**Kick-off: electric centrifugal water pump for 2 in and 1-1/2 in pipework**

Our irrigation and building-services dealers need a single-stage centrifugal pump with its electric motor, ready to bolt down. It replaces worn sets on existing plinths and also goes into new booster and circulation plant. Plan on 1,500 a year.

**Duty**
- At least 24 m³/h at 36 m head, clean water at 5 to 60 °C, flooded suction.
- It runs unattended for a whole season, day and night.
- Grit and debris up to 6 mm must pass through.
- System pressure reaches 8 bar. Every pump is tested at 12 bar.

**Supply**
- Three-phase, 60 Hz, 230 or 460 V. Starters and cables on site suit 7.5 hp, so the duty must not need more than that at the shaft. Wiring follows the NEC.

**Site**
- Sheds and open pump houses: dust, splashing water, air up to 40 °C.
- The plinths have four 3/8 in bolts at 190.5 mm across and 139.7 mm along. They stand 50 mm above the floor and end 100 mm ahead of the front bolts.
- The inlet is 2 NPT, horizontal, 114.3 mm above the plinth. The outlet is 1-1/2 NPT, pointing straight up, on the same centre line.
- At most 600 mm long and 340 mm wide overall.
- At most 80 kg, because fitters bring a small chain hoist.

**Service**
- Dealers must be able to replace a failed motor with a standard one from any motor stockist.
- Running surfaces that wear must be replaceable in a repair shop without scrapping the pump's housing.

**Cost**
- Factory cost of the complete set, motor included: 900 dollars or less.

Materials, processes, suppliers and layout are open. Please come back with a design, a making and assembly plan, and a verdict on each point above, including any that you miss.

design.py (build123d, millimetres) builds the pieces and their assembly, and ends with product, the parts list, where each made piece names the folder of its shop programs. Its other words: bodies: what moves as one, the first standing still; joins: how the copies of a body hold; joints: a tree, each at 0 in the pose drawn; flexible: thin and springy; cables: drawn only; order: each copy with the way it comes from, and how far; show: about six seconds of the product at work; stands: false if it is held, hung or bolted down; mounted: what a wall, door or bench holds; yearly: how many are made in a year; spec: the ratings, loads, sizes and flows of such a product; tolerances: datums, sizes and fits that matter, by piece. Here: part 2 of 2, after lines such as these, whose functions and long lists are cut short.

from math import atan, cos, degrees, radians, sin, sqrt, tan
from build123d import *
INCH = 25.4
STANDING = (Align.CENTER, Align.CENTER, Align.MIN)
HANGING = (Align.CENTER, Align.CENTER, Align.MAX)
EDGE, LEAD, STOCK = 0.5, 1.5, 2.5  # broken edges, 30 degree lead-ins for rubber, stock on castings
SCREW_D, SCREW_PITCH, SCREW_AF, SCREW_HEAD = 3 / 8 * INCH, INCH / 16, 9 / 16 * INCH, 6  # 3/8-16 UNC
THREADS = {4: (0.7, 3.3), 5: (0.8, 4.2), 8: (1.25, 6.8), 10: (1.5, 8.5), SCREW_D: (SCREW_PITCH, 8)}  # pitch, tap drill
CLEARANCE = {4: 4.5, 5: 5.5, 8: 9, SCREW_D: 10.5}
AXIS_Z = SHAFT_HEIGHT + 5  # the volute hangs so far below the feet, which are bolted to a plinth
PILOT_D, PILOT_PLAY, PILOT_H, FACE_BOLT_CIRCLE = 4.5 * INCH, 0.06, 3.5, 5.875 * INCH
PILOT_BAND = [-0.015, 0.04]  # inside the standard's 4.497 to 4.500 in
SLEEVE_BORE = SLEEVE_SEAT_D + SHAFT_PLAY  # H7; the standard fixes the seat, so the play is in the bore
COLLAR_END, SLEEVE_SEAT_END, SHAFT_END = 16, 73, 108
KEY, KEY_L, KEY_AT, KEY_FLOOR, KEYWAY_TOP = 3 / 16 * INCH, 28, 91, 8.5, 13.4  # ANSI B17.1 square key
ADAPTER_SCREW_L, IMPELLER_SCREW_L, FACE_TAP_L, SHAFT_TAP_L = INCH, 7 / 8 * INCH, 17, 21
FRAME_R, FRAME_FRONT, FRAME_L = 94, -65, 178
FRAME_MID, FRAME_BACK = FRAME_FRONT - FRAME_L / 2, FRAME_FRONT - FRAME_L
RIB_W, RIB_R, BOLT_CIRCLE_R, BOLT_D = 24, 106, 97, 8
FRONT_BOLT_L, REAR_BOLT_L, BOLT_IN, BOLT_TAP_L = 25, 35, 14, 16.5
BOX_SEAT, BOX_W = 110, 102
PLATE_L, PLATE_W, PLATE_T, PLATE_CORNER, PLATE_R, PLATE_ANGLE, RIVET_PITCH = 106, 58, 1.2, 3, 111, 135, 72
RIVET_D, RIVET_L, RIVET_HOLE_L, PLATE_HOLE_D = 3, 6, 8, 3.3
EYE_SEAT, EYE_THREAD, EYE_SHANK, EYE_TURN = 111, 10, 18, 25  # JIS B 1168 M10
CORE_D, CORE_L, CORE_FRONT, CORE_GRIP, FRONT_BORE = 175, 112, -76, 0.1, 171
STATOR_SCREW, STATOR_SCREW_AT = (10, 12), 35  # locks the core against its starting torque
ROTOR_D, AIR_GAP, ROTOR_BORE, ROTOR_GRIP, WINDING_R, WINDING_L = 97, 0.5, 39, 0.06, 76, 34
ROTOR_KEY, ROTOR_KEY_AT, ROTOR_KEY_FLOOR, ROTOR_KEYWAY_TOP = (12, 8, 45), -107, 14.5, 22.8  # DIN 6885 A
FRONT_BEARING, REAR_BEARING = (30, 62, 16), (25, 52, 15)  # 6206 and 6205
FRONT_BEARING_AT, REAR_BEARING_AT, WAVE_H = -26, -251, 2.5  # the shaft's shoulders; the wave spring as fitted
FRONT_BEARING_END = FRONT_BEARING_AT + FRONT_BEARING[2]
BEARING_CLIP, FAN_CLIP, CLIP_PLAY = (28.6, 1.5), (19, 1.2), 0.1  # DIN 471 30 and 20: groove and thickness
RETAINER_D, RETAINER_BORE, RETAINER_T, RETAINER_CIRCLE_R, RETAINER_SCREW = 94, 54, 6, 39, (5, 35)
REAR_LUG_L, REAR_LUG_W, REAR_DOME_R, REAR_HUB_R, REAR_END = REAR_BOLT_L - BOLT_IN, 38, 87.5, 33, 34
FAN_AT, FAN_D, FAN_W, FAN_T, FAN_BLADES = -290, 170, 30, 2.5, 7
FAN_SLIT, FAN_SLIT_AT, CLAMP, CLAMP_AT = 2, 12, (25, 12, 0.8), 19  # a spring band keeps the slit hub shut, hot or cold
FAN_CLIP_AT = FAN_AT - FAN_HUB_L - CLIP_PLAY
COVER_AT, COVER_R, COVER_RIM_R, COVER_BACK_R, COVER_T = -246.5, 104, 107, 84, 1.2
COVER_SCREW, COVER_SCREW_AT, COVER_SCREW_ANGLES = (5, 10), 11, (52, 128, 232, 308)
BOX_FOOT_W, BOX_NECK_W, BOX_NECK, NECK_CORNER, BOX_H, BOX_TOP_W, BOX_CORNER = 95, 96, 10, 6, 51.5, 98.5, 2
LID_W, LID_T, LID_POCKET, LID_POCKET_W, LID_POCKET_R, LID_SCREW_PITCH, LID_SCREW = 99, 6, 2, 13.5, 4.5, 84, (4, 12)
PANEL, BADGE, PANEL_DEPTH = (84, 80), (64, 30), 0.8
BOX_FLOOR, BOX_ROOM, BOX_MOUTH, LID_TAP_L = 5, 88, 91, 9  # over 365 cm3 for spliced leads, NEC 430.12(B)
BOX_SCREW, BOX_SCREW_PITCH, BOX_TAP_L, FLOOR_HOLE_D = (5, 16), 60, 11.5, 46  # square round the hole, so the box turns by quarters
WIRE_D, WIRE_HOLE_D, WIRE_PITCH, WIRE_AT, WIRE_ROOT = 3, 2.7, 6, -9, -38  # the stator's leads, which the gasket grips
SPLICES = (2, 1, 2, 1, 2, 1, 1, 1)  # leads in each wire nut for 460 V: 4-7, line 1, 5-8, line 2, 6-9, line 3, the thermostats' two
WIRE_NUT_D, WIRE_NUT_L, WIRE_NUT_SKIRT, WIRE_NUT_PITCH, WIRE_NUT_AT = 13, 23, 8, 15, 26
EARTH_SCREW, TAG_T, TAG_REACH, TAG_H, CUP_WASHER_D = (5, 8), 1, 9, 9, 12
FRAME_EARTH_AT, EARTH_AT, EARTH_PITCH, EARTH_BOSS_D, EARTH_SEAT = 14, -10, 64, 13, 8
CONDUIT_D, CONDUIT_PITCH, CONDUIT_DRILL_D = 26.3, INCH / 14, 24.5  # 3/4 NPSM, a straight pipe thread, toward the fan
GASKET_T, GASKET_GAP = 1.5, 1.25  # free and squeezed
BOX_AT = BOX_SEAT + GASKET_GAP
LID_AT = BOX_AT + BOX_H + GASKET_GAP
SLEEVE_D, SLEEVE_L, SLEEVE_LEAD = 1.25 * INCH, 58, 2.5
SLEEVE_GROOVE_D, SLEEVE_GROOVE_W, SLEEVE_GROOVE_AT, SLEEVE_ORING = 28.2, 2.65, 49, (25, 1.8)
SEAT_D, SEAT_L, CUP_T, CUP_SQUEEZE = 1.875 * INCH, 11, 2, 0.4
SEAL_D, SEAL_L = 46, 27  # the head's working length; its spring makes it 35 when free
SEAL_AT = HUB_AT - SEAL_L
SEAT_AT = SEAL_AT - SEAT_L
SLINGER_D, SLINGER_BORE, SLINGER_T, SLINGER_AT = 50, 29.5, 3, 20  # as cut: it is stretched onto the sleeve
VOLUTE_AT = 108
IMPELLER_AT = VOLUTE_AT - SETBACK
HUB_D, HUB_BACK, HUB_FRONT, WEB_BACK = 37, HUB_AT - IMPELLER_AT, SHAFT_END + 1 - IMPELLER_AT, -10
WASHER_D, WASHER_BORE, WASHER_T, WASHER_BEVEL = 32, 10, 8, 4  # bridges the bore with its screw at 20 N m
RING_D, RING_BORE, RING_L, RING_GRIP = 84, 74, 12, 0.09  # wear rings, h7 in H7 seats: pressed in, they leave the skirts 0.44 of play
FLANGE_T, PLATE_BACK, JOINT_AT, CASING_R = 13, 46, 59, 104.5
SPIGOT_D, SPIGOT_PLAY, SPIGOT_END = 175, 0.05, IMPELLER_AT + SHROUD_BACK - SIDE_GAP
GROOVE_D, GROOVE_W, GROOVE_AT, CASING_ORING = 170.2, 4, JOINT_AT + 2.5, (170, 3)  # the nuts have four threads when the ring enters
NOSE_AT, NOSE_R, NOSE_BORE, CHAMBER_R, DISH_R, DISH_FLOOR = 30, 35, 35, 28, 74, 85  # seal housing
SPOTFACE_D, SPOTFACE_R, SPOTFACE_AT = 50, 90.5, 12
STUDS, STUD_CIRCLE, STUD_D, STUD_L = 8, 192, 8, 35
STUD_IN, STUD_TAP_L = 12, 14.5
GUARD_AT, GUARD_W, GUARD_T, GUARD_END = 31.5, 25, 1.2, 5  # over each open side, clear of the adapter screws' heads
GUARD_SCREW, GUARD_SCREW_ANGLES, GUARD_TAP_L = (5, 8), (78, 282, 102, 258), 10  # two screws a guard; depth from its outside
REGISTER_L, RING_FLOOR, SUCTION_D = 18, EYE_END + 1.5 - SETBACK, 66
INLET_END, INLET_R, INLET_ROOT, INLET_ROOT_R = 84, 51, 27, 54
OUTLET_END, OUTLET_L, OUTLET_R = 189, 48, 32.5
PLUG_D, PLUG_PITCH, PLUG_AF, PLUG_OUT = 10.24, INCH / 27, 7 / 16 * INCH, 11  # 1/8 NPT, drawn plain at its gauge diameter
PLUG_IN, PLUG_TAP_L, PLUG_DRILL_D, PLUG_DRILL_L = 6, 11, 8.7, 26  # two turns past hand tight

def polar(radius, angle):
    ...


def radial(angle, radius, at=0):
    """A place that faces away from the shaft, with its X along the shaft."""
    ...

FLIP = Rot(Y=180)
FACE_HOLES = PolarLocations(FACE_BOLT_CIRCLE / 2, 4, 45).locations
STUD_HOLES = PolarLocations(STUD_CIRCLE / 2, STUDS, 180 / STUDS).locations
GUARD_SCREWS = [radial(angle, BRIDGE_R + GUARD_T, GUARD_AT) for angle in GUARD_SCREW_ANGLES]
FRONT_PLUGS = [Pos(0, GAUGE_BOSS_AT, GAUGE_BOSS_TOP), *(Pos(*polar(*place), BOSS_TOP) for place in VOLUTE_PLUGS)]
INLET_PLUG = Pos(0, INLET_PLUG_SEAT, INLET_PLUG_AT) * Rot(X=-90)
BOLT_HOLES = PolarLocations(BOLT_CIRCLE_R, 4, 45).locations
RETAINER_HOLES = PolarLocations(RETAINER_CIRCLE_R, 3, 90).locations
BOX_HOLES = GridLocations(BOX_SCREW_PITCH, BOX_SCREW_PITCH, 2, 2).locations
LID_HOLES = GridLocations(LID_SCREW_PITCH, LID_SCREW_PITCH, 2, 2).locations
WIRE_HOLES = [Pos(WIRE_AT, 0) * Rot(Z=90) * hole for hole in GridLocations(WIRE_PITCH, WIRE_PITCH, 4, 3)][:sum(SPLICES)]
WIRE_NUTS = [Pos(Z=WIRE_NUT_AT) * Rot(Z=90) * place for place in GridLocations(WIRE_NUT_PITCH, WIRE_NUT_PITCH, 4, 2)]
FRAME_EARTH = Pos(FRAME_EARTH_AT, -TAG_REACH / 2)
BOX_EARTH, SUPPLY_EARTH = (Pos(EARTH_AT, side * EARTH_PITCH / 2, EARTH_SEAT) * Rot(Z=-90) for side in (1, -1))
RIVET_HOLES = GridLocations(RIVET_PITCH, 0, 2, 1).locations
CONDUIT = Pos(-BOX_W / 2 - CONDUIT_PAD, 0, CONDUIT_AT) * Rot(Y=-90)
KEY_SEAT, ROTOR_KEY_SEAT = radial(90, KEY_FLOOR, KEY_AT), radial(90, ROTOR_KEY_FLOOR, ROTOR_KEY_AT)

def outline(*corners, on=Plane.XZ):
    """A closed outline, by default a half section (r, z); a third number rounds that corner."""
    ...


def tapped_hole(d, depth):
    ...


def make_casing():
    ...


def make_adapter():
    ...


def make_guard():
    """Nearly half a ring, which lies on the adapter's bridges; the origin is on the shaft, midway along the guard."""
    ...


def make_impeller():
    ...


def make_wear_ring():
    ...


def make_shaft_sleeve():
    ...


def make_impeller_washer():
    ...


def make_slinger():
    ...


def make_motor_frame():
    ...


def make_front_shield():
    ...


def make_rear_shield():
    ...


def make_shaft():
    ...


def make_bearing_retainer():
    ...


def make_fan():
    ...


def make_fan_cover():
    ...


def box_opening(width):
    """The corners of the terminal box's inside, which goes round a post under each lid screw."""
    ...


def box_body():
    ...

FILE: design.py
def make_terminal_box():
    with BuildPart() as box:
        add(box_body())
        Hole(FLOOR_HOLE_D / 2)
        for places, d in ((BOX_HOLES, CLEARANCE[BOX_SCREW[0]]), ([BOX_EARTH, SUPPLY_EARTH], EARTH_SCREW[0])):
            with Locations(*places):
                Hole(d / 2)
        with Locations((0, 0, BOX_H)), Locations(*LID_HOLES):
            tapped_hole(LID_SCREW[0], LID_TAP_L)
        with Locations(CONDUIT):
            Hole(CONDUIT_D / 2, BOX_W - BOX_ROOM)
    return box.part


def lid_body():
    with BuildPart() as lid:
        with BuildSketch():
            RectangleRounded(LID_W, LID_W, BOX_CORNER)
        extrude(amount=LID_T, taper=2)
        with BuildSketch(Plane.XY.offset(LID_T)) as panel:
            Rectangle(*PANEL)
            chamfer(panel.vertices(), 11)
        extrude(amount=-PANEL_DEPTH, taper=30, mode=Mode.SUBTRACT)
        with BuildSketch(Plane.XY.offset(LID_T - PANEL_DEPTH)):
            Rectangle(*BADGE)
        extrude(amount=PANEL_DEPTH, taper=30)
    return lid.part


def make_box_lid():
    with BuildPart() as lid:
        add(lid_body())
        with BuildSketch(Plane.XY.offset(LID_T)), GridLocations(LID_W, LID_W, 2, 2):
            RectangleRounded(2 * LID_POCKET_W, 2 * LID_POCKET_W, LID_POCKET_R)
        extrude(amount=-LID_POCKET, mode=Mode.SUBTRACT)
        with Locations(*LID_HOLES):
            Hole(CLEARANCE[LID_SCREW[0]] / 2)
    return lid.part

def make_box_gasket():
    with BuildPart() as gasket:
        with BuildSketch():
            RectangleRounded(BOX_FOOT_W, BOX_FOOT_W, NECK_CORNER)
            with Locations(*WIRE_HOLES):
                Circle(WIRE_HOLE_D / 2, mode=Mode.SUBTRACT)
            with Locations((FRAME_EARTH_AT, 0)):
                SlotCenterToCenter(TAG_REACH, CUP_WASHER_D, rotation=90, mode=Mode.SUBTRACT)
            with Locations(*BOX_HOLES):
                Circle(CLEARANCE[BOX_SCREW[0]] / 2, mode=Mode.SUBTRACT)
        extrude(amount=GASKET_T)
    return gasket.part


def make_lid_gasket():
    opening = outline(*box_opening(BOX_MOUTH), on=Plane.XY)
    with BuildPart() as gasket:
        with BuildSketch():
            RectangleRounded(BOX_TOP_W, BOX_TOP_W, BOX_CORNER)
            add(opening, mode=Mode.SUBTRACT)
            with Locations(*LID_HOLES):
                Circle(CLEARANCE[LID_SCREW[0]] / 2, mode=Mode.SUBTRACT)
        extrude(amount=GASKET_T)
    return gasket.part


def make_rating_plate():
    with BuildPart() as plate:
        with BuildSketch():
            RectangleRounded(PLATE_L, PLATE_W, PLATE_CORNER)
            with Locations(*RIVET_HOLES):
                Circle(PLATE_HOLE_D / 2, mode=Mode.SUBTRACT)
        extrude(amount=PLATE_T)
    return plate.part


# ---------------------------------------------------------------- bought parts

def make_stator():
    bore, outer = ROTOR_D / 2 + AIR_GAP, (CORE_D + CORE_GRIP) / 2
    end, tip = CORE_L / 2, CORE_L / 2 + WINDING_L
    with BuildPart() as stator:
        revolve(outline((bore, 0), (outer, 0), (outer, end, 1), (WINDING_R, end), (WINDING_R, tip, 10), (bore + 3, tip, 10),
                        (bore + 3, end), (bore, end)), Axis.Z)
        mirror(about=Plane.XY)
    return stator.part


def make_cage_rotor():
    bore, outer, end = ROTOR_BORE / 2, ROTOR_D / 2, CORE_L / 2
    with BuildPart() as rotor:
        revolve(outline((bore, 0), (outer, 0), (outer, end), (outer - 2, end + 12), (30, end + 12), (29, end), (bore, end, EDGE)), Axis.Z)
        with Locations((0, 0, end)), PolarLocations(outer - 10, 8):  # blades on the end rings
            Box(13, 3, 26, align=STANDING)
        mirror(about=Plane.XY)
        Box(ROTOR_KEY[0], ROTOR_KEYWAY_TOP, CORE_L, align=(Align.CENTER, Align.MIN, Align.CENTER), mode=Mode.SUBTRACT)
    return rotor.part


def make_bearing(bore, outer, width):
    """The inner ring with its balls, and the outer ring with its groove."""
    section, track = (outer - bore) / 2, (outer + bore) / 4
    with BuildPart() as inner_ring:
        Cylinder(bore / 2 + 0.32 * section, width, align=STANDING)
        Hole(bore / 2)
        chamfer(inner_ring.edges().filter_by(GeomType.CIRCLE).group_by(SortBy.RADIUS)[0], EDGE)
        with Locations((0, 0, width / 2)), PolarLocations(track, 9, 20):
            Sphere(0.3 * section)
    with BuildPart() as outer_ring:
        Cylinder(outer / 2, width, align=STANDING)
        chamfer(outer_ring.edges().filter_by(GeomType.CIRCLE), EDGE)
        Hole(outer / 2 - 0.32 * section)
        with Locations((0, 0, width / 2)):
            Torus(track, 0.3 * section + 0.02, mode=Mode.SUBTRACT)
    return inner_ring.part, outer_ring.part

def make_wave_spring():
    """Four waves, drawn 0.2 into the bearing and the shield that they press apart."""
    strip, radius = 0.6, REAR_BEARING[1] / 2 - 2.5
    crest = (WAVE_H - strip) / 2 + 0.2
    with BuildPart() as spring:
        for angle in range(0, 360, 15):
            with BuildSketch(Rot(Z=angle) * Pos(radius, 0, crest * cos(radians(4 * angle))) * Rot(X=90)):
                Rectangle(4, strip)
        loft()
    return spring.part


def make_circlip(groove, thickness):
    with BuildPart() as clip:
        with BuildSketch():
            Circle(0.62 * groove)
            Circle(groove / 2, mode=Mode.SUBTRACT)
            Rectangle(3, groove, align=(Align.CENTER, Align.MAX), mode=Mode.SUBTRACT)
        extrude(amount=thickness)
    return clip.part


def make_fan_clamp():
    """A spring band, drawn 0.2 into the hub that it squeezes."""
    size, width, strip = CLAMP
    radius = size / 2 - 0.2
    with BuildPart() as clamp:
        with BuildSketch():
            for wall, mode in ((strip, Mode.ADD), (0, Mode.SUBTRACT)):
                Circle(radius + wall, mode=mode)
                Rectangle(3 + 2 * wall, radius + 6, align=(Align.CENTER, Align.MIN), mode=mode)
        extrude(amount=width)
    return clamp.part


def make_wire_nut():
    with BuildPart() as nut:
        Cone(WIRE_NUT_D / 2, WIRE_NUT_D / 3, WIRE_NUT_L, align=STANDING)
        fillet(nut.edges().sort_by(Axis.Z)[-1], 1.5)
        Cone(WIRE_NUT_D / 2 - 1, WIRE_D, WIRE_NUT_SKIRT, align=STANDING, mode=Mode.SUBTRACT)
    return nut.part


def make_cup_washer():
    """Its two lips keep a wire or a lug under the screw's head."""
    with BuildPart() as washer:
        Box(CUP_WASHER_D + 2 * TAG_T, CUP_WASHER_D, 3 * TAG_T, align=STANDING)
        with Locations((0, 0, TAG_T)):
            Box(CUP_WASHER_D, CUP_WASHER_D, 2 * TAG_T, align=STANDING, mode=Mode.SUBTRACT)
        Hole(CLEARANCE[EARTH_SCREW[0]] / 2)
    return washer.part


def make_earth_tag():
    with BuildPart() as tag:
        with BuildSketch():
            Circle(EARTH_SCREW[0])
            Rectangle(4, TAG_REACH, align=(Align.CENTER, Align.MIN))
        extrude(amount=TAG_T)
        Hole(CLEARANCE[EARTH_SCREW[0]] / 2)
        with Locations((0, TAG_REACH)):  # the barrel, crimped on the lead
            Cylinder(2.5, TAG_H, align=STANDING)
    return tag.part


def make_eyebolt():
    with BuildPart() as eyebolt:
        revolve(outline((0, 0), (10, 0), (10, 4, 2), (6, 7), (0, 7)), Axis.Z)
        with Locations((0, 0, 21)):
            Torus(16.5, 4, rotation=(90, 0, 0))
        Cylinder(EYE_THREAD / 2, EYE_SHANK, align=HANGING)
    return eyebolt.part


def make_seal_cup():
    outer, inner = SEAT_D / 2 + CUP_SQUEEZE, SEAT_D / 2 - CUP_T
    with BuildPart() as cup:
        revolve(outline((NOSE_BORE / 2 + 1, 0), (outer, 0, 1.5), (outer, SEAT_L - LEAD), (inner, SEAT_L - LEAD), (inner, CUP_T),
                        (NOSE_BORE / 2 + 1, CUP_T)), Axis.Z)
    return cup.part


def make_seal_seat():
    with BuildPart() as seat:
        Cylinder(SEAT_D / 2 - CUP_T, SEAT_L - CUP_T, align=STANDING)
        Hole(SLEEVE_D / 2 + 0.8)
    return seat.part


def make_seal_head():
    """Carbon ring, bellows in its shell, spring and retainer. The bellows grips the sleeve."""
    bore, outer, wire = SLEEVE_D / 2 - 0.04, SEAL_D / 2, 2.6
    with BuildPart() as head:
        revolve(outline((bore + 1.2, 0), (outer - 3, 0), (outer - 3, 3), (outer, 3), (outer, 10), (outer - 2.4, 10), (outer - 2.4, SEAL_L - 1),
                        (outer, SEAL_L - 1), (outer, SEAL_L), (bore, SEAL_L), (bore, 8), (bore + 1.2, 8)), Axis.Z)
        with Locations(*((0, 0, z) for z in (11, 15.5, 20.5, 25))):  # the spring's coils
            Torus(outer - 1.5, wire / 2)
    return head.part


def make_o_ring(bore, cord):
    with BuildPart() as ring:
        Torus((bore + cord) / 2, cord / 2)
    return ring.part


def make_key(width, height, length):
    with BuildPart() as key:
        with BuildSketch():
            SlotOverall(length, width)
        extrude(amount=height)
    return key.part


def hexagon(across, height):
    """A head or nut with chamfered corners."""
    flat, corner, bevel = 0.48 * across, 0.6 * across, 0.07 * across
    with BuildPart() as head:
        with BuildSketch():
            RegularPolygon(across / 2, 6, major_radius=False)
        extrude(amount=height)
        revolve(outline((0, 0), (flat, 0), (corner, bevel), (corner, height - bevel), (flat, height), (0, height)), Axis.Z, mode=Mode.INTERSECT)
    return head.part


def make_screw(kind, d, length):
    """A hex, socket or pan head screw."""
    with BuildPart() as screw:
        Cylinder(d / 2, length, align=HANGING)
        chamfer(screw.edges().sort_by(Axis.Z)[0], EDGE)
        if kind == "hex":
            add(hexagon(SCREW_AF, SCREW_HEAD))
        elif kind == "socket":
            Cylinder(0.75 * d + 0.5, d, align=STANDING)
            chamfer(screw.edges().sort_by(Axis.Z)[-1], d / 10)
            with BuildSketch(Plane.XY.offset(d)):
                RegularPolygon(round(0.75 * d) / 2, 6, major_radius=False)
            extrude(amount=-0.55 * d, mode=Mode.SUBTRACT)
        else:
            across, height = {4: (8, 3.1), 5: (9.5, 3.7)}[d]
            Cylinder(across / 2, height, align=STANDING)
            fillet(screw.edges().sort_by(Axis.Z)[-1], height / 2)
            with Locations((0, 0, height)), PolarLocations(0, 2, angular_range=180):  # cross recess
                Box(d, d / 4, height, mode=Mode.SUBTRACT)
    return screw.part


def make_set_screw(d, length):
    with BuildPart() as screw:
        Cylinder(d / 2, length, align=HANGING)
        chamfer(screw.edges().sort_by(Axis.Z)[0], 0.6)
        with BuildSketch():
            RegularPolygon(d / 4, 6, major_radius=False)
        extrude(amount=-0.4 * d, mode=Mode.SUBTRACT)
    return screw.part


def make_drive_rivet():
    with BuildPart() as rivet:
        Cylinder(0.9 * RIVET_D, 1.9, align=STANDING)
        fillet(rivet.edges().sort_by(Axis.Z)[-1], 1.8)
        Cylinder(RIVET_D / 2 + 0.04, RIVET_L, align=HANGING)
    return rivet.part


def make_conduit_plug():
    with BuildPart() as plug:
        Cylinder(CONDUIT_D / 2, 10, align=HANGING)
        with BuildSketch():
            RegularPolygon(3 / 16 * INCH, 6, major_radius=False)
        extrude(amount=-6, mode=Mode.SUBTRACT)
    return plug.part


def make_stud():
    with BuildPart() as stud:
        Cylinder(STUD_D / 2, STUD_L, align=HANGING)
        chamfer(stud.edges().filter_by(GeomType.CIRCLE), 0.6)
    return stud.part


def make_nut():
    with BuildPart() as nut:
        add(hexagon(13, 6.8))
        Hole(STUD_D / 2)
    return nut.part


def make_plug():
    with BuildPart() as plug:
        with Locations((0, 0, PLUG_OUT / 2)):
            Cylinder(PLUG_D / 2, PLUG_IN + PLUG_OUT / 2, align=HANGING)
            add(hexagon(PLUG_AF, PLUG_OUT / 2))
    return plug.part


def on_shaft(at=0):
    return Pos(at, 0, AXIS_Z) * Plane.YZ.location


def on_side(radius):
    return on_shaft(FRAME_MID) * radial(180, radius)


BONDS = [on_side(BOX_SEAT) * FRAME_EARTH, on_side(BOX_AT) * BOX_EARTH]  # a lead between these joins frame and box
EARTH = on_side(BOX_AT) * SUPPLY_EARTH  # for the supply's earth alone

if __name__ == "__main__":
    ring, stud, nut, plug, rivet = make_wear_ring(), make_stud(), make_nut(), make_plug(), make_drive_rivet()
    front_inner, front_outer = make_bearing(*FRONT_BEARING)
    rear_inner, rear_outer = make_bearing(*REAR_BEARING)
    squeeze, on_plate = (GASKET_T - GASKET_GAP) / 2, on_shaft(FRAME_MID) * radial(PLATE_ANGLE, PLATE_R)
    cover_screws = [on_shaft(COVER_AT - COVER_SCREW_AT) * radial(angle, COVER_RIM_R) for angle in COVER_SCREW_ANGLES]
    assembly = Compound(children=[
        on_shaft(FRAME_MID) * make_motor_frame(),  # Motor frame-1
        on_shaft(CORE_FRONT - CORE_L / 2) * make_stator(),  # Stator-1
        on_side((CORE_D + CORE_GRIP) / 2 + STATOR_SCREW[1]) * Pos(STATOR_SCREW_AT, 0) * make_set_screw(*STATOR_SCREW),  # Stator screw-1
        on_shaft() * make_shaft(),  # Shaft-1
        on_shaft() * ROTOR_KEY_SEAT * make_key(*ROTOR_KEY),  # Rotor key-1
        on_shaft(CORE_FRONT - CORE_L / 2) * make_cage_rotor(),  # Cage rotor-1
        on_shaft(FRONT_BEARING_AT - RETAINER_T) * make_bearing_retainer(),  # Bearing retainer-1
        on_shaft(FRONT_BEARING_AT) * front_inner,  # Front bearing inner ring-1
        on_shaft(FRONT_BEARING_AT) * front_outer,  # Front bearing outer ring-1
        on_shaft(FRONT_BEARING_END) * make_circlip(*BEARING_CLIP),  # Bearing circlip-1
        on_shaft(REAR_BEARING_AT) * FLIP * rear_inner,  # Rear bearing inner ring-1
        on_shaft(REAR_BEARING_AT) * FLIP * rear_outer,  # Rear bearing outer ring-1
        on_shaft(REAR_BEARING_AT - REAR_BEARING[2] - WAVE_H / 2) * make_wave_spring(),  # Wave spring-1
        on_shaft() * make_front_shield(),  # Front shield-1
        *[on_shaft(PILOT_H) * place * make_screw("socket", *RETAINER_SCREW) for place in RETAINER_HOLES],  # Retainer screw
        *[on_shaft(FRAME_FRONT + FRONT_BOLT_L - BOLT_IN) * place * make_screw("socket", BOLT_D, FRONT_BOLT_L) for place in BOLT_HOLES],  # Front bolt
        on_shaft(FRAME_BACK) * FLIP * make_rear_shield(),  # Rear shield-1
        *[on_shaft(FRAME_BACK - REAR_LUG_L) * FLIP * place * make_screw("socket", BOLT_D, REAR_BOLT_L) for place in BOLT_HOLES],  # Rear bolt
        on_shaft(FAN_AT) * FLIP * make_fan(),  # Fan-1
        on_shaft(FAN_AT - CLAMP_AT) * FLIP * make_fan_clamp(),  # Fan clamp-1
        on_shaft(FAN_CLIP_AT) * FLIP * make_circlip(*FAN_CLIP),  # Fan circlip-1
        on_shaft(COVER_AT) * FLIP * make_fan_cover(),  # Fan cover-1
        *[place * make_screw("pan", *COVER_SCREW) for place in cover_screws],  # Cover screw
        on_side(BOX_SEAT - squeeze) * make_box_gasket(),  # Box gasket-1
        on_side(BOX_AT) * make_terminal_box(),  # Terminal box-1
        *[on_side(BOX_AT + BOX_FLOOR) * place * make_screw("socket", *BOX_SCREW) for place in BOX_HOLES],  # Box screw
        *[on_side(BOX_AT) * place * make_wire_nut() for place in WIRE_NUTS],  # Wire nut
        *[place * make_earth_tag() for place in BONDS],  # Earth tag
        EARTH * make_cup_washer(),  # Cup washer-1
        *[place * Pos(Z=TAG_T) * make_screw("pan", *EARTH_SCREW) for place in (*BONDS, EARTH)],  # Earth screw
        on_side(BOX_AT) * CONDUIT * make_conduit_plug(),  # Conduit plug-1
        on_side(BOX_AT + BOX_H - squeeze) * make_lid_gasket(),  # Lid gasket-1
        on_side(LID_AT) * make_box_lid(),  # Box lid-1
        *[on_side(LID_AT + LID_T - LID_POCKET) * place * make_screw("pan", *LID_SCREW) for place in LID_HOLES],  # Lid screw
        on_plate * make_rating_plate(),  # Rating plate-1
        *[on_plate * Pos(Z=PLATE_T) * place * rivet for place in RIVET_HOLES],  # Drive rivet
        on_shaft(FRAME_MID) * radial(90, EYE_SEAT) * Rot(Z=EYE_TURN) * make_eyebolt(),  # Eyebolt-1
        on_shaft(COLLAR_END) * make_shaft_sleeve(),  # Shaft sleeve-1
        on_shaft(COLLAR_END + SLEEVE_GROOVE_AT + SLEEVE_GROOVE_W / 2) * make_o_ring(*SLEEVE_ORING),  # Sleeve O-ring-1
        on_shaft(SLINGER_AT) * make_slinger(),  # Slinger-1
        on_shaft() * make_adapter(),  # Adapter-1
        *[on_shaft(SPOTFACE_AT) * place * make_screw("hex", SCREW_D, ADAPTER_SCREW_L) for place in FACE_HOLES],  # Adapter screw
        *[on_shaft(GUARD_AT) * Rot(Z=turn) * make_guard() for turn in (0, 180)],  # Guard
        *[on_shaft() * place * make_screw("pan", *GUARD_SCREW) for place in GUARD_SCREWS],  # Guard screw
        on_shaft(SEAT_AT) * make_seal_cup(),  # Seal cup-1
        on_shaft(SEAT_AT + CUP_T) * make_seal_seat(),  # Seal seat-1
        on_shaft(SEAL_AT) * make_seal_head(),  # Seal head-1
        on_shaft() * KEY_SEAT * make_key(KEY, KEY, KEY_L),  # Key-1
        on_shaft(IMPELLER_AT) * make_impeller(),  # Impeller-1
        on_shaft(IMPELLER_AT + HUB_FRONT) * make_impeller_washer(),  # Impeller washer-1
        on_shaft(IMPELLER_AT + HUB_FRONT + WASHER_T) * make_screw("hex", SCREW_D, IMPELLER_SCREW_L),  # Impeller screw-1
        on_shaft(SPIGOT_END - RING_L) * ring,  # Wear ring-1
        on_shaft(VOLUTE_AT + RING_FLOOR) * FLIP * ring,  # Wear ring-2
        on_shaft(GROOVE_AT + GROOVE_W / 2) * make_o_ring(*CASING_ORING),  # Casing O-ring-1
        on_shaft(VOLUTE_AT) * make_casing(),  # Casing-1
        *[on_shaft(JOINT_AT + STUD_IN) * place * stud for place in STUD_HOLES],  # Stud
        *[on_shaft(PLATE_BACK) * place * FLIP * nut for place in STUD_HOLES],  # Nut

        *[on_shaft(VOLUTE_AT) * place * plug for place in (*FRONT_PLUGS, INLET_PLUG)],  # Plug
    ])


def made(name, material, finish):
    return {name: {"folder": name.lower().replace(" ", "_"), "material": material, "finish": finish}}


def male(d, pitch, z0, z1):
    return [{"male": True, "d": d, "pitch": pitch, "from": [0, 0, z0], "to": [0, 0, z1]}]


def put(name, way, travel, count=1):
    return {"put": [f"{name}-{n + 1}" for n in range(count)], "from": way, "travel": travel}


def band(size, d, *places):
    """The tolerance of a round face, at these places along its piece's axis."""
    return {"features": [{"at": [d / 2, 0, z], "size": size} for z in places]}


def wire(finish, *steps):
    """It runs through these places, each with its direction."""
    return {"d": WIRE_D, "finish": finish, "through": [["frame", list(place.position), way] for place, way in steps]}


def lead(hole, nut):
    """From the rear end winding through the frame's window, the gasket and the box's floor into a wire nut."""
    x, y, _ = hole.position
    y += (x - WIRE_AT) / 3
    winding = on_side(sqrt(WINDING_R ** 2 - y ** 2)) * Pos(WIRE_ROOT, y)
    return wire("black rubber", (winding, NEAR), (on_side(CORE_D / 2) * Pos(WIRE_ROOT, y), NEAR), (on_side(BOX_SEAT) * hole, NEAR),
                (on_side(BOX_AT) * nut * Pos(Z=WIRE_NUT_SKIRT), NEAR))


BLACK, IRON, STAINLESS = "black paint", "cast iron", "stainless steel 304"
FRONT, BEHIND, NEAR, FAR, ABOVE = [1, 0, 0], [-1, 0, 0], [0, -1, 0], [0, 1, 0], [0, 0, 1]
SEAT = "mechanical seal seat in NBR cup, type 21, 1-1/4 in"

product = {
    "name": "Close-coupled centrifugal pump",
    "yearly": 1500,
    "pieces": {
        # The outside, with its screws and plugs, gets its last coat of paint after assembly
        **made("Casing", IRON, BLACK),  # ASTM A48 class 35
        **made("Adapter", IRON, BLACK),
        **made("Guard", STAINLESS, BLACK),  # stainless under the paint, as weeping water wets it
        **made("Impeller", IRON, BLACK),
        **made("Wear ring", "phosphor bronze", "bronze"),
        **made("Shaft sleeve", STAINLESS, "stainless steel"),
        **made("Impeller washer", STAINLESS, "stainless steel"),
        **made("Slinger", "rubber NBR", "black rubber"),
        **made("Motor frame", IRON, BLACK),
        **made("Front shield", IRON, BLACK),
        **made("Rear shield", IRON, BLACK),
        **made("Shaft", "stainless steel 420", "stainless steel"),
        **made("Bearing retainer", "mild steel S235", "zinc steel"),
        **made("Fan", "PP", "black plastic"),
        **made("Fan cover", "steel DC01", BLACK),
        **made("Terminal box", IRON, BLACK),
        **made("Box lid", IRON, BLACK),
        **made("Box gasket", "rubber NBR", "black rubber"),
        **made("Lid gasket", "rubber NBR", "black rubber"),
        **made("Rating plate", "aluminium 5052-H32", "aluminium"),
        # The stator is electrical steel and copper, the rotor electrical steel and aluminium
        "Stator": {"bought": "wound motor stator 175 x 112, two-pole, three-phase, 230/460 V 60 Hz 5600 W, nine leads, "
                             "and two from its thermostats", "material": "steel", "finish": "copper"},
        "Cage rotor": {"bought": "die-cast cage rotor core 97 x 112", "material": "steel", "finish": "aluminium"},
        **{f"{end} bearing {ring} ring": {"bought": f"sealed ball bearing {size}-2RS C3", "material": "bearing steel 100Cr6", "finish": "steel"}
           for end, size in (("Front", 6206), ("Rear", 6205)) for ring in ("inner", "outer")},
        "Wave spring": {"bought": "bearing preload wave washer for a 52 bore, 3.5 high when free, 120 N", "material": "spring steel",
                        "finish": "steel", "flexible": True},
        "Bearing circlip": {"bought": "circlip DIN 471 30 x 1.5", "material": "spring steel", "finish": "blackened steel", "flexible": True},
        "Fan circlip": {"bought": "circlip DIN 471 20 x 1.2", "material": "spring steel", "finish": "blackened steel", "flexible": True},
        "Fan clamp": {"bought": "spring band clip DIN 3021 {} x {}, 23.5 when free".format(*CLAMP), "material": "spring steel",
                      "finish": "blackened steel", "flexible": True},
        "Wire nut": {"bought": "twist-on wire connector, 600 V, for two or three 12 AWG leads", "material": "PA6 V0", "finish": "yellow plastic"},
        "Cup washer": {"bought": "terminal cup washer M5", "material": "brass C260", "finish": "brass"},

        "Earth tag": {"bought": "toothed ring terminal M5, bent up", "material": "brass C260", "finish": "brass"},
        "Conduit plug": {"bought": "conduit closing plug, 3/4 in", "material": "steel", "finish": BLACK,
                         "threads": male(CONDUIT_D, CONDUIT_PITCH, 0, -10)},
        "Eyebolt": {"bought": "eyebolt JIS B 1168 M10, 150 kg", "material": "steel", "finish": BLACK,
                    "threads": male(EYE_THREAD, THREADS[EYE_THREAD][0], 0, -EYE_SHANK)},
        "Drive rivet": {"bought": "grooved drive rivet ISO 8746 3 x 6", "material": STAINLESS, "finish": "stainless steel"},
        # Screws, studs and nuts go in with thread locker (the earth screws dry, on their toothed tags), plugs with sealant
        "Stator screw": {"bought": "ISO4026 M{}x{}".format(*STATOR_SCREW)},
        "Rotor key": {"bought": "parallel key DIN 6885 A {} x {} x {}".format(*ROTOR_KEY), "material": "steel C45", "finish": "steel"},
        "Retainer screw": {"bought": "ISO4762 M{}x{}".format(*RETAINER_SCREW)},
        "Front bolt": {"bought": f"ISO4762 M{BOLT_D}x{FRONT_BOLT_L}", "finish": BLACK},
        "Rear bolt": {"bought": f"ISO4762 M{BOLT_D}x{REAR_BOLT_L}"},
        "Cover screw": {"bought": "ISO7045 M{}x{}".format(*COVER_SCREW), "finish": BLACK},
        "Guard screw": {"bought": "ISO7045 M{}x{}".format(*GUARD_SCREW), "finish": BLACK},
        "Box screw": {"bought": "ISO4762 M{}x{}".format(*BOX_SCREW)},
        "Earth screw": {"bought": "ISO7045 M{}x{}".format(*EARTH_SCREW)},
        "Lid screw": {"bought": "ISO7045 M{}x{}".format(*LID_SCREW), "finish": BLACK},
        "Seal cup": {"bought": SEAT, "material": "rubber NBR", "finish": "black rubber"},
        "Seal seat": {"bought": SEAT, "material": "ceramic", "finish": "white plastic", "grams": 21},
        "Seal head": {"bought": "mechanical seal head, type 21, 1-1/4 in, carbon, NBR and stainless", "material": STAINLESS,
                      "finish": "stainless steel", "grams": 70},
        "Casing O-ring": {"bought": "ORING {}x{}".format(*CASING_ORING), "material": "rubber NBR"},
        "Sleeve O-ring": {"bought": "ORING {}x{}".format(*SLEEVE_ORING), "material": "rubber NBR"},
        "Key": {"bought": f"square key 3/16 in x {KEY_L}, round ends", "material": STAINLESS, "finish": "stainless steel"},
        "Impeller screw": {"bought": "hex cap screw 3/8-16 x 7/8, stainless, with locking patch", "material": STAINLESS,
                           "finish": "stainless steel", "threads": male(SCREW_D, SCREW_PITCH, 0, -IMPELLER_SCREW_L)},
        "Adapter screw": {"bought": "hex cap screw 3/8-16 x 1, grade 5", "material": "steel", "finish": BLACK,
                          "threads": male(SCREW_D, SCREW_PITCH, 0, -ADAPTER_SCREW_L)},
        "Stud": {"bought": f"ROD M{STUD_D}x{STUD_L}", "finish": BLACK},
        "Nut": {"bought": f"ISO4032 M{STUD_D}", "finish": BLACK},
        "Plug": {"bought": "hex head pipe plug 1/8 NPT", "material": "brass C360", "finish": BLACK,
                 "threads": male(PLUG_D, PLUG_PITCH, PLUG_OUT / 2, -PLUG_IN)},
    },
    "bodies": {"frame": ["Motor frame-1"],
               "rotor": ["Shaft-1", "Rotor key-1", "Cage rotor-1", "Front bearing inner ring-1", "Rear bearing inner ring-1",
                         "Bearing circlip-1", "Fan-1", "Fan clamp-1", "Fan circlip-1", "Shaft sleeve-1", "Sleeve O-ring-1", "Slinger-1",
                         "Seal head-1", "Key-1", "Impeller-1", "Impeller washer-1", "Impeller screw-1"]},
    "joins": [["Fan clamp-1", "Fan-1", "clamp"]] + [[*pair, "press"] for pair in (
        ("Stator-1", "Motor frame-1"), ("Cage rotor-1", "Shaft-1"),  # shrunk, with the outer piece hot
        ("Front bearing inner ring-1", "Shaft-1"), ("Rear bearing inner ring-1", "Shaft-1"), ("Fan-1", "Shaft-1"),
        ("Drive rivet-1", "Motor frame-1"), ("Drive rivet-2", "Motor frame-1"),
        ("Wear ring-1", "Adapter-1"), ("Wear ring-2", "Casing-1"), ("Seal cup-1", "Adapter-1"),
        ("Seal head-1", "Shaft sleeve-1"), ("Slinger-1", "Shaft sleeve-1"))],  # stretched rubber, pushed on by hand
    "joints": [{"name": "shaft", "type": "hinge", "on": "frame", "moves": "rotor", "at": [0, 0, AXIS_Z], "axis": FRONT}],
    # The leads are 150 longer than drawn, and the earth lead from frame to box is green and yellow
    "cables": [*map(lead, WIRE_HOLES, (nut for nut, leads in zip(WIRE_NUTS, SPLICES) for _ in range(leads))),
               wire("green plastic", *zip((place * Pos(0, TAG_REACH, TAG_H) for place in BONDS), (NEAR, FAR)))],
    "order": [  # circlips and rubber rings are spread as they go on
        {"put": ["Motor frame-1"]},
        put("Stator", BEHIND, 210), put("Stator screw", NEAR, 25),
        {"group": "rotor", "steps": [
            {"put": ["Shaft-1"]}, put("Rotor key", ABOVE, 10), put("Cage rotor", BEHIND, 280),
            put("Bearing retainer", FRONT, 145),
            {"put": ["Front bearing inner ring-1", "Front bearing outer ring-1"], "from": FRONT, "travel": 140},
            put("Bearing circlip", FRONT, 125),
            {"put": ["Rear bearing inner ring-1", "Rear bearing outer ring-1"], "from": BEHIND, "travel": 80},
            put("Front shield", FRONT, 185), put("Retainer screw", FRONT, 40, 3)]},
        {"put": ["@rotor"], "from": FRONT, "travel": 295},
        put("Front bolt", FRONT, 60, 4),
        {"group": "rear shield", "steps": [{"put": ["Rear shield-1"]}, put("Wave spring", FRONT, 35)]},
        {"put": ["@rear shield"], "from": BEHIND, "travel": 95},
        put("Rear bolt", BEHIND, 40, 4), put("Fan", BEHIND, 40), put("Fan clamp", BEHIND, 25), put("Fan circlip", BEHIND, 10),
        put("Fan cover", BEHIND, 85),
        *({"put": [f"Cover screw-{n + 1}"], "from": [0, *polar(1, angle)], "travel": 15} for n, angle in enumerate(COVER_SCREW_ANGLES)),
        put("Box gasket", NEAR, 10), put("Terminal box", NEAR, 20), put("Box screw", NEAR, 65, 4),
        put("Earth tag", NEAR, 55, 2), put("Cup washer", NEAR, 50), put("Earth screw", NEAR, 65, 3), put("Wire nut", NEAR, 30, len(SPLICES)),
        put("Conduit plug", BEHIND, 15), put("Lid gasket", NEAR, 10), put("Box lid", NEAR, 10), put("Lid screw", NEAR, 20, 4),
        put("Rating plate", [0, *polar(1, PLATE_ANGLE)], 10), put("Drive rivet", [0, *polar(1, PLATE_ANGLE)], 10, 2),
        put("Eyebolt", ABOVE, 25),
        {"group": "sleeve", "steps": [{"put": ["Shaft sleeve-1"]}, put("Sleeve O-ring", FRONT, 15), put("Slinger", BEHIND, 15)]},
        {"put": ["@sleeve"], "from": FRONT, "travel": 100},
        {"group": "adapter", "steps": [
            {"put": ["Adapter-1"]}, put("Wear ring", FRONT, 20), {"put": ["Seal cup-1", "Seal seat-1"], "from": FRONT, "travel": 70},
            put("Casing O-ring", FRONT, 40)]},
        {"put": ["@adapter"], "from": FRONT, "travel": 115},
        *({"put": [f"Adapter screw-{n}" for n in pair], "path": [[ADAPTER_SCREW_L + 1.5, 0, 0], [0, 70 * side, 0]]}
          for pair, side in (((1, 4), 1), ((2, 3), -1))),
        {"put": ["Guard-1"], "from": FAR, "travel": 85}, {"put": ["Guard-2"], "from": NEAR, "travel": 85},
        *({"put": [f"Guard screw-{n + 1}"], "from": [0, *polar(1, angle)], "travel": 15} for n, angle in enumerate(GUARD_SCREW_ANGLES)),
        put("Seal head", FRONT, 70), {"put": ["Key-1"], "path": [[0, 0, 4], [40, 0, 0]]},
        put("Impeller", FRONT, 45), put("Impeller washer", FRONT, 40), put("Impeller screw", FRONT, 55),
        {"group": "casing", "steps": [
            {"put": ["Casing-1"]}, {"put": ["Wear ring-2"], "from": BEHIND, "travel": 90}, put("Stud", BEHIND, 20, STUDS)]},
        {"put": ["@casing"], "from": FRONT, "travel": 110},
        *({"put": [f"Nut-{n}" for n in nuts], "path": [[-20, 0, 0], [0, 150 * side, 0]]}
          for nuts, side in (((1, 2, 7, 8), 1), ((3, 4, 5, 6), -1))),
        put("Plug", FRONT, 20, len(FRONT_PLUGS)), {"put": ["Plug-6"], "from": ABOVE, "travel": 20},
    ],
    "show": [{"move": {"shaft": 2160}, "seconds": 6, "steady": True}],
    "tolerances": {"Wear ring": band("h7", RING_D + RING_GRIP, RING_L / 2),
                   "Shaft sleeve": band("H7", SLEEVE_BORE, SLEEVE_L / 2, SLEEVE_L - SLEEVE_LEAD),
                   "Front shield": band(PILOT_BAND, PILOT_D - PILOT_PLAY, PILOT_H / 2)},
    "stands": False,
    "mounted": ["Motor frame-1"],
    "spec": {
        "size": [535, 302, 308], "grams": 72000, "volts": 460, "watts": 5600,  # at the shaft; three phases bring about 6300
        "mates": [["Casing-1", "NPT 2"], ["Casing-1", "NPT 1-1/2"]],
        "loads": [{"joint": "shaft", "newton_metres": 15.3}, {"in": "Casing-1", "bar": 10}],
        "flows": [{"of": "water", "bar": 10, "bore": 6, "in": [VOLUTE_AT + INLET_END - 5, 0, AXIS_Z],
                   "out": [VOLUTE_AT, 0, AXIS_Z + OUTLET_END - 5]}],
    },
}
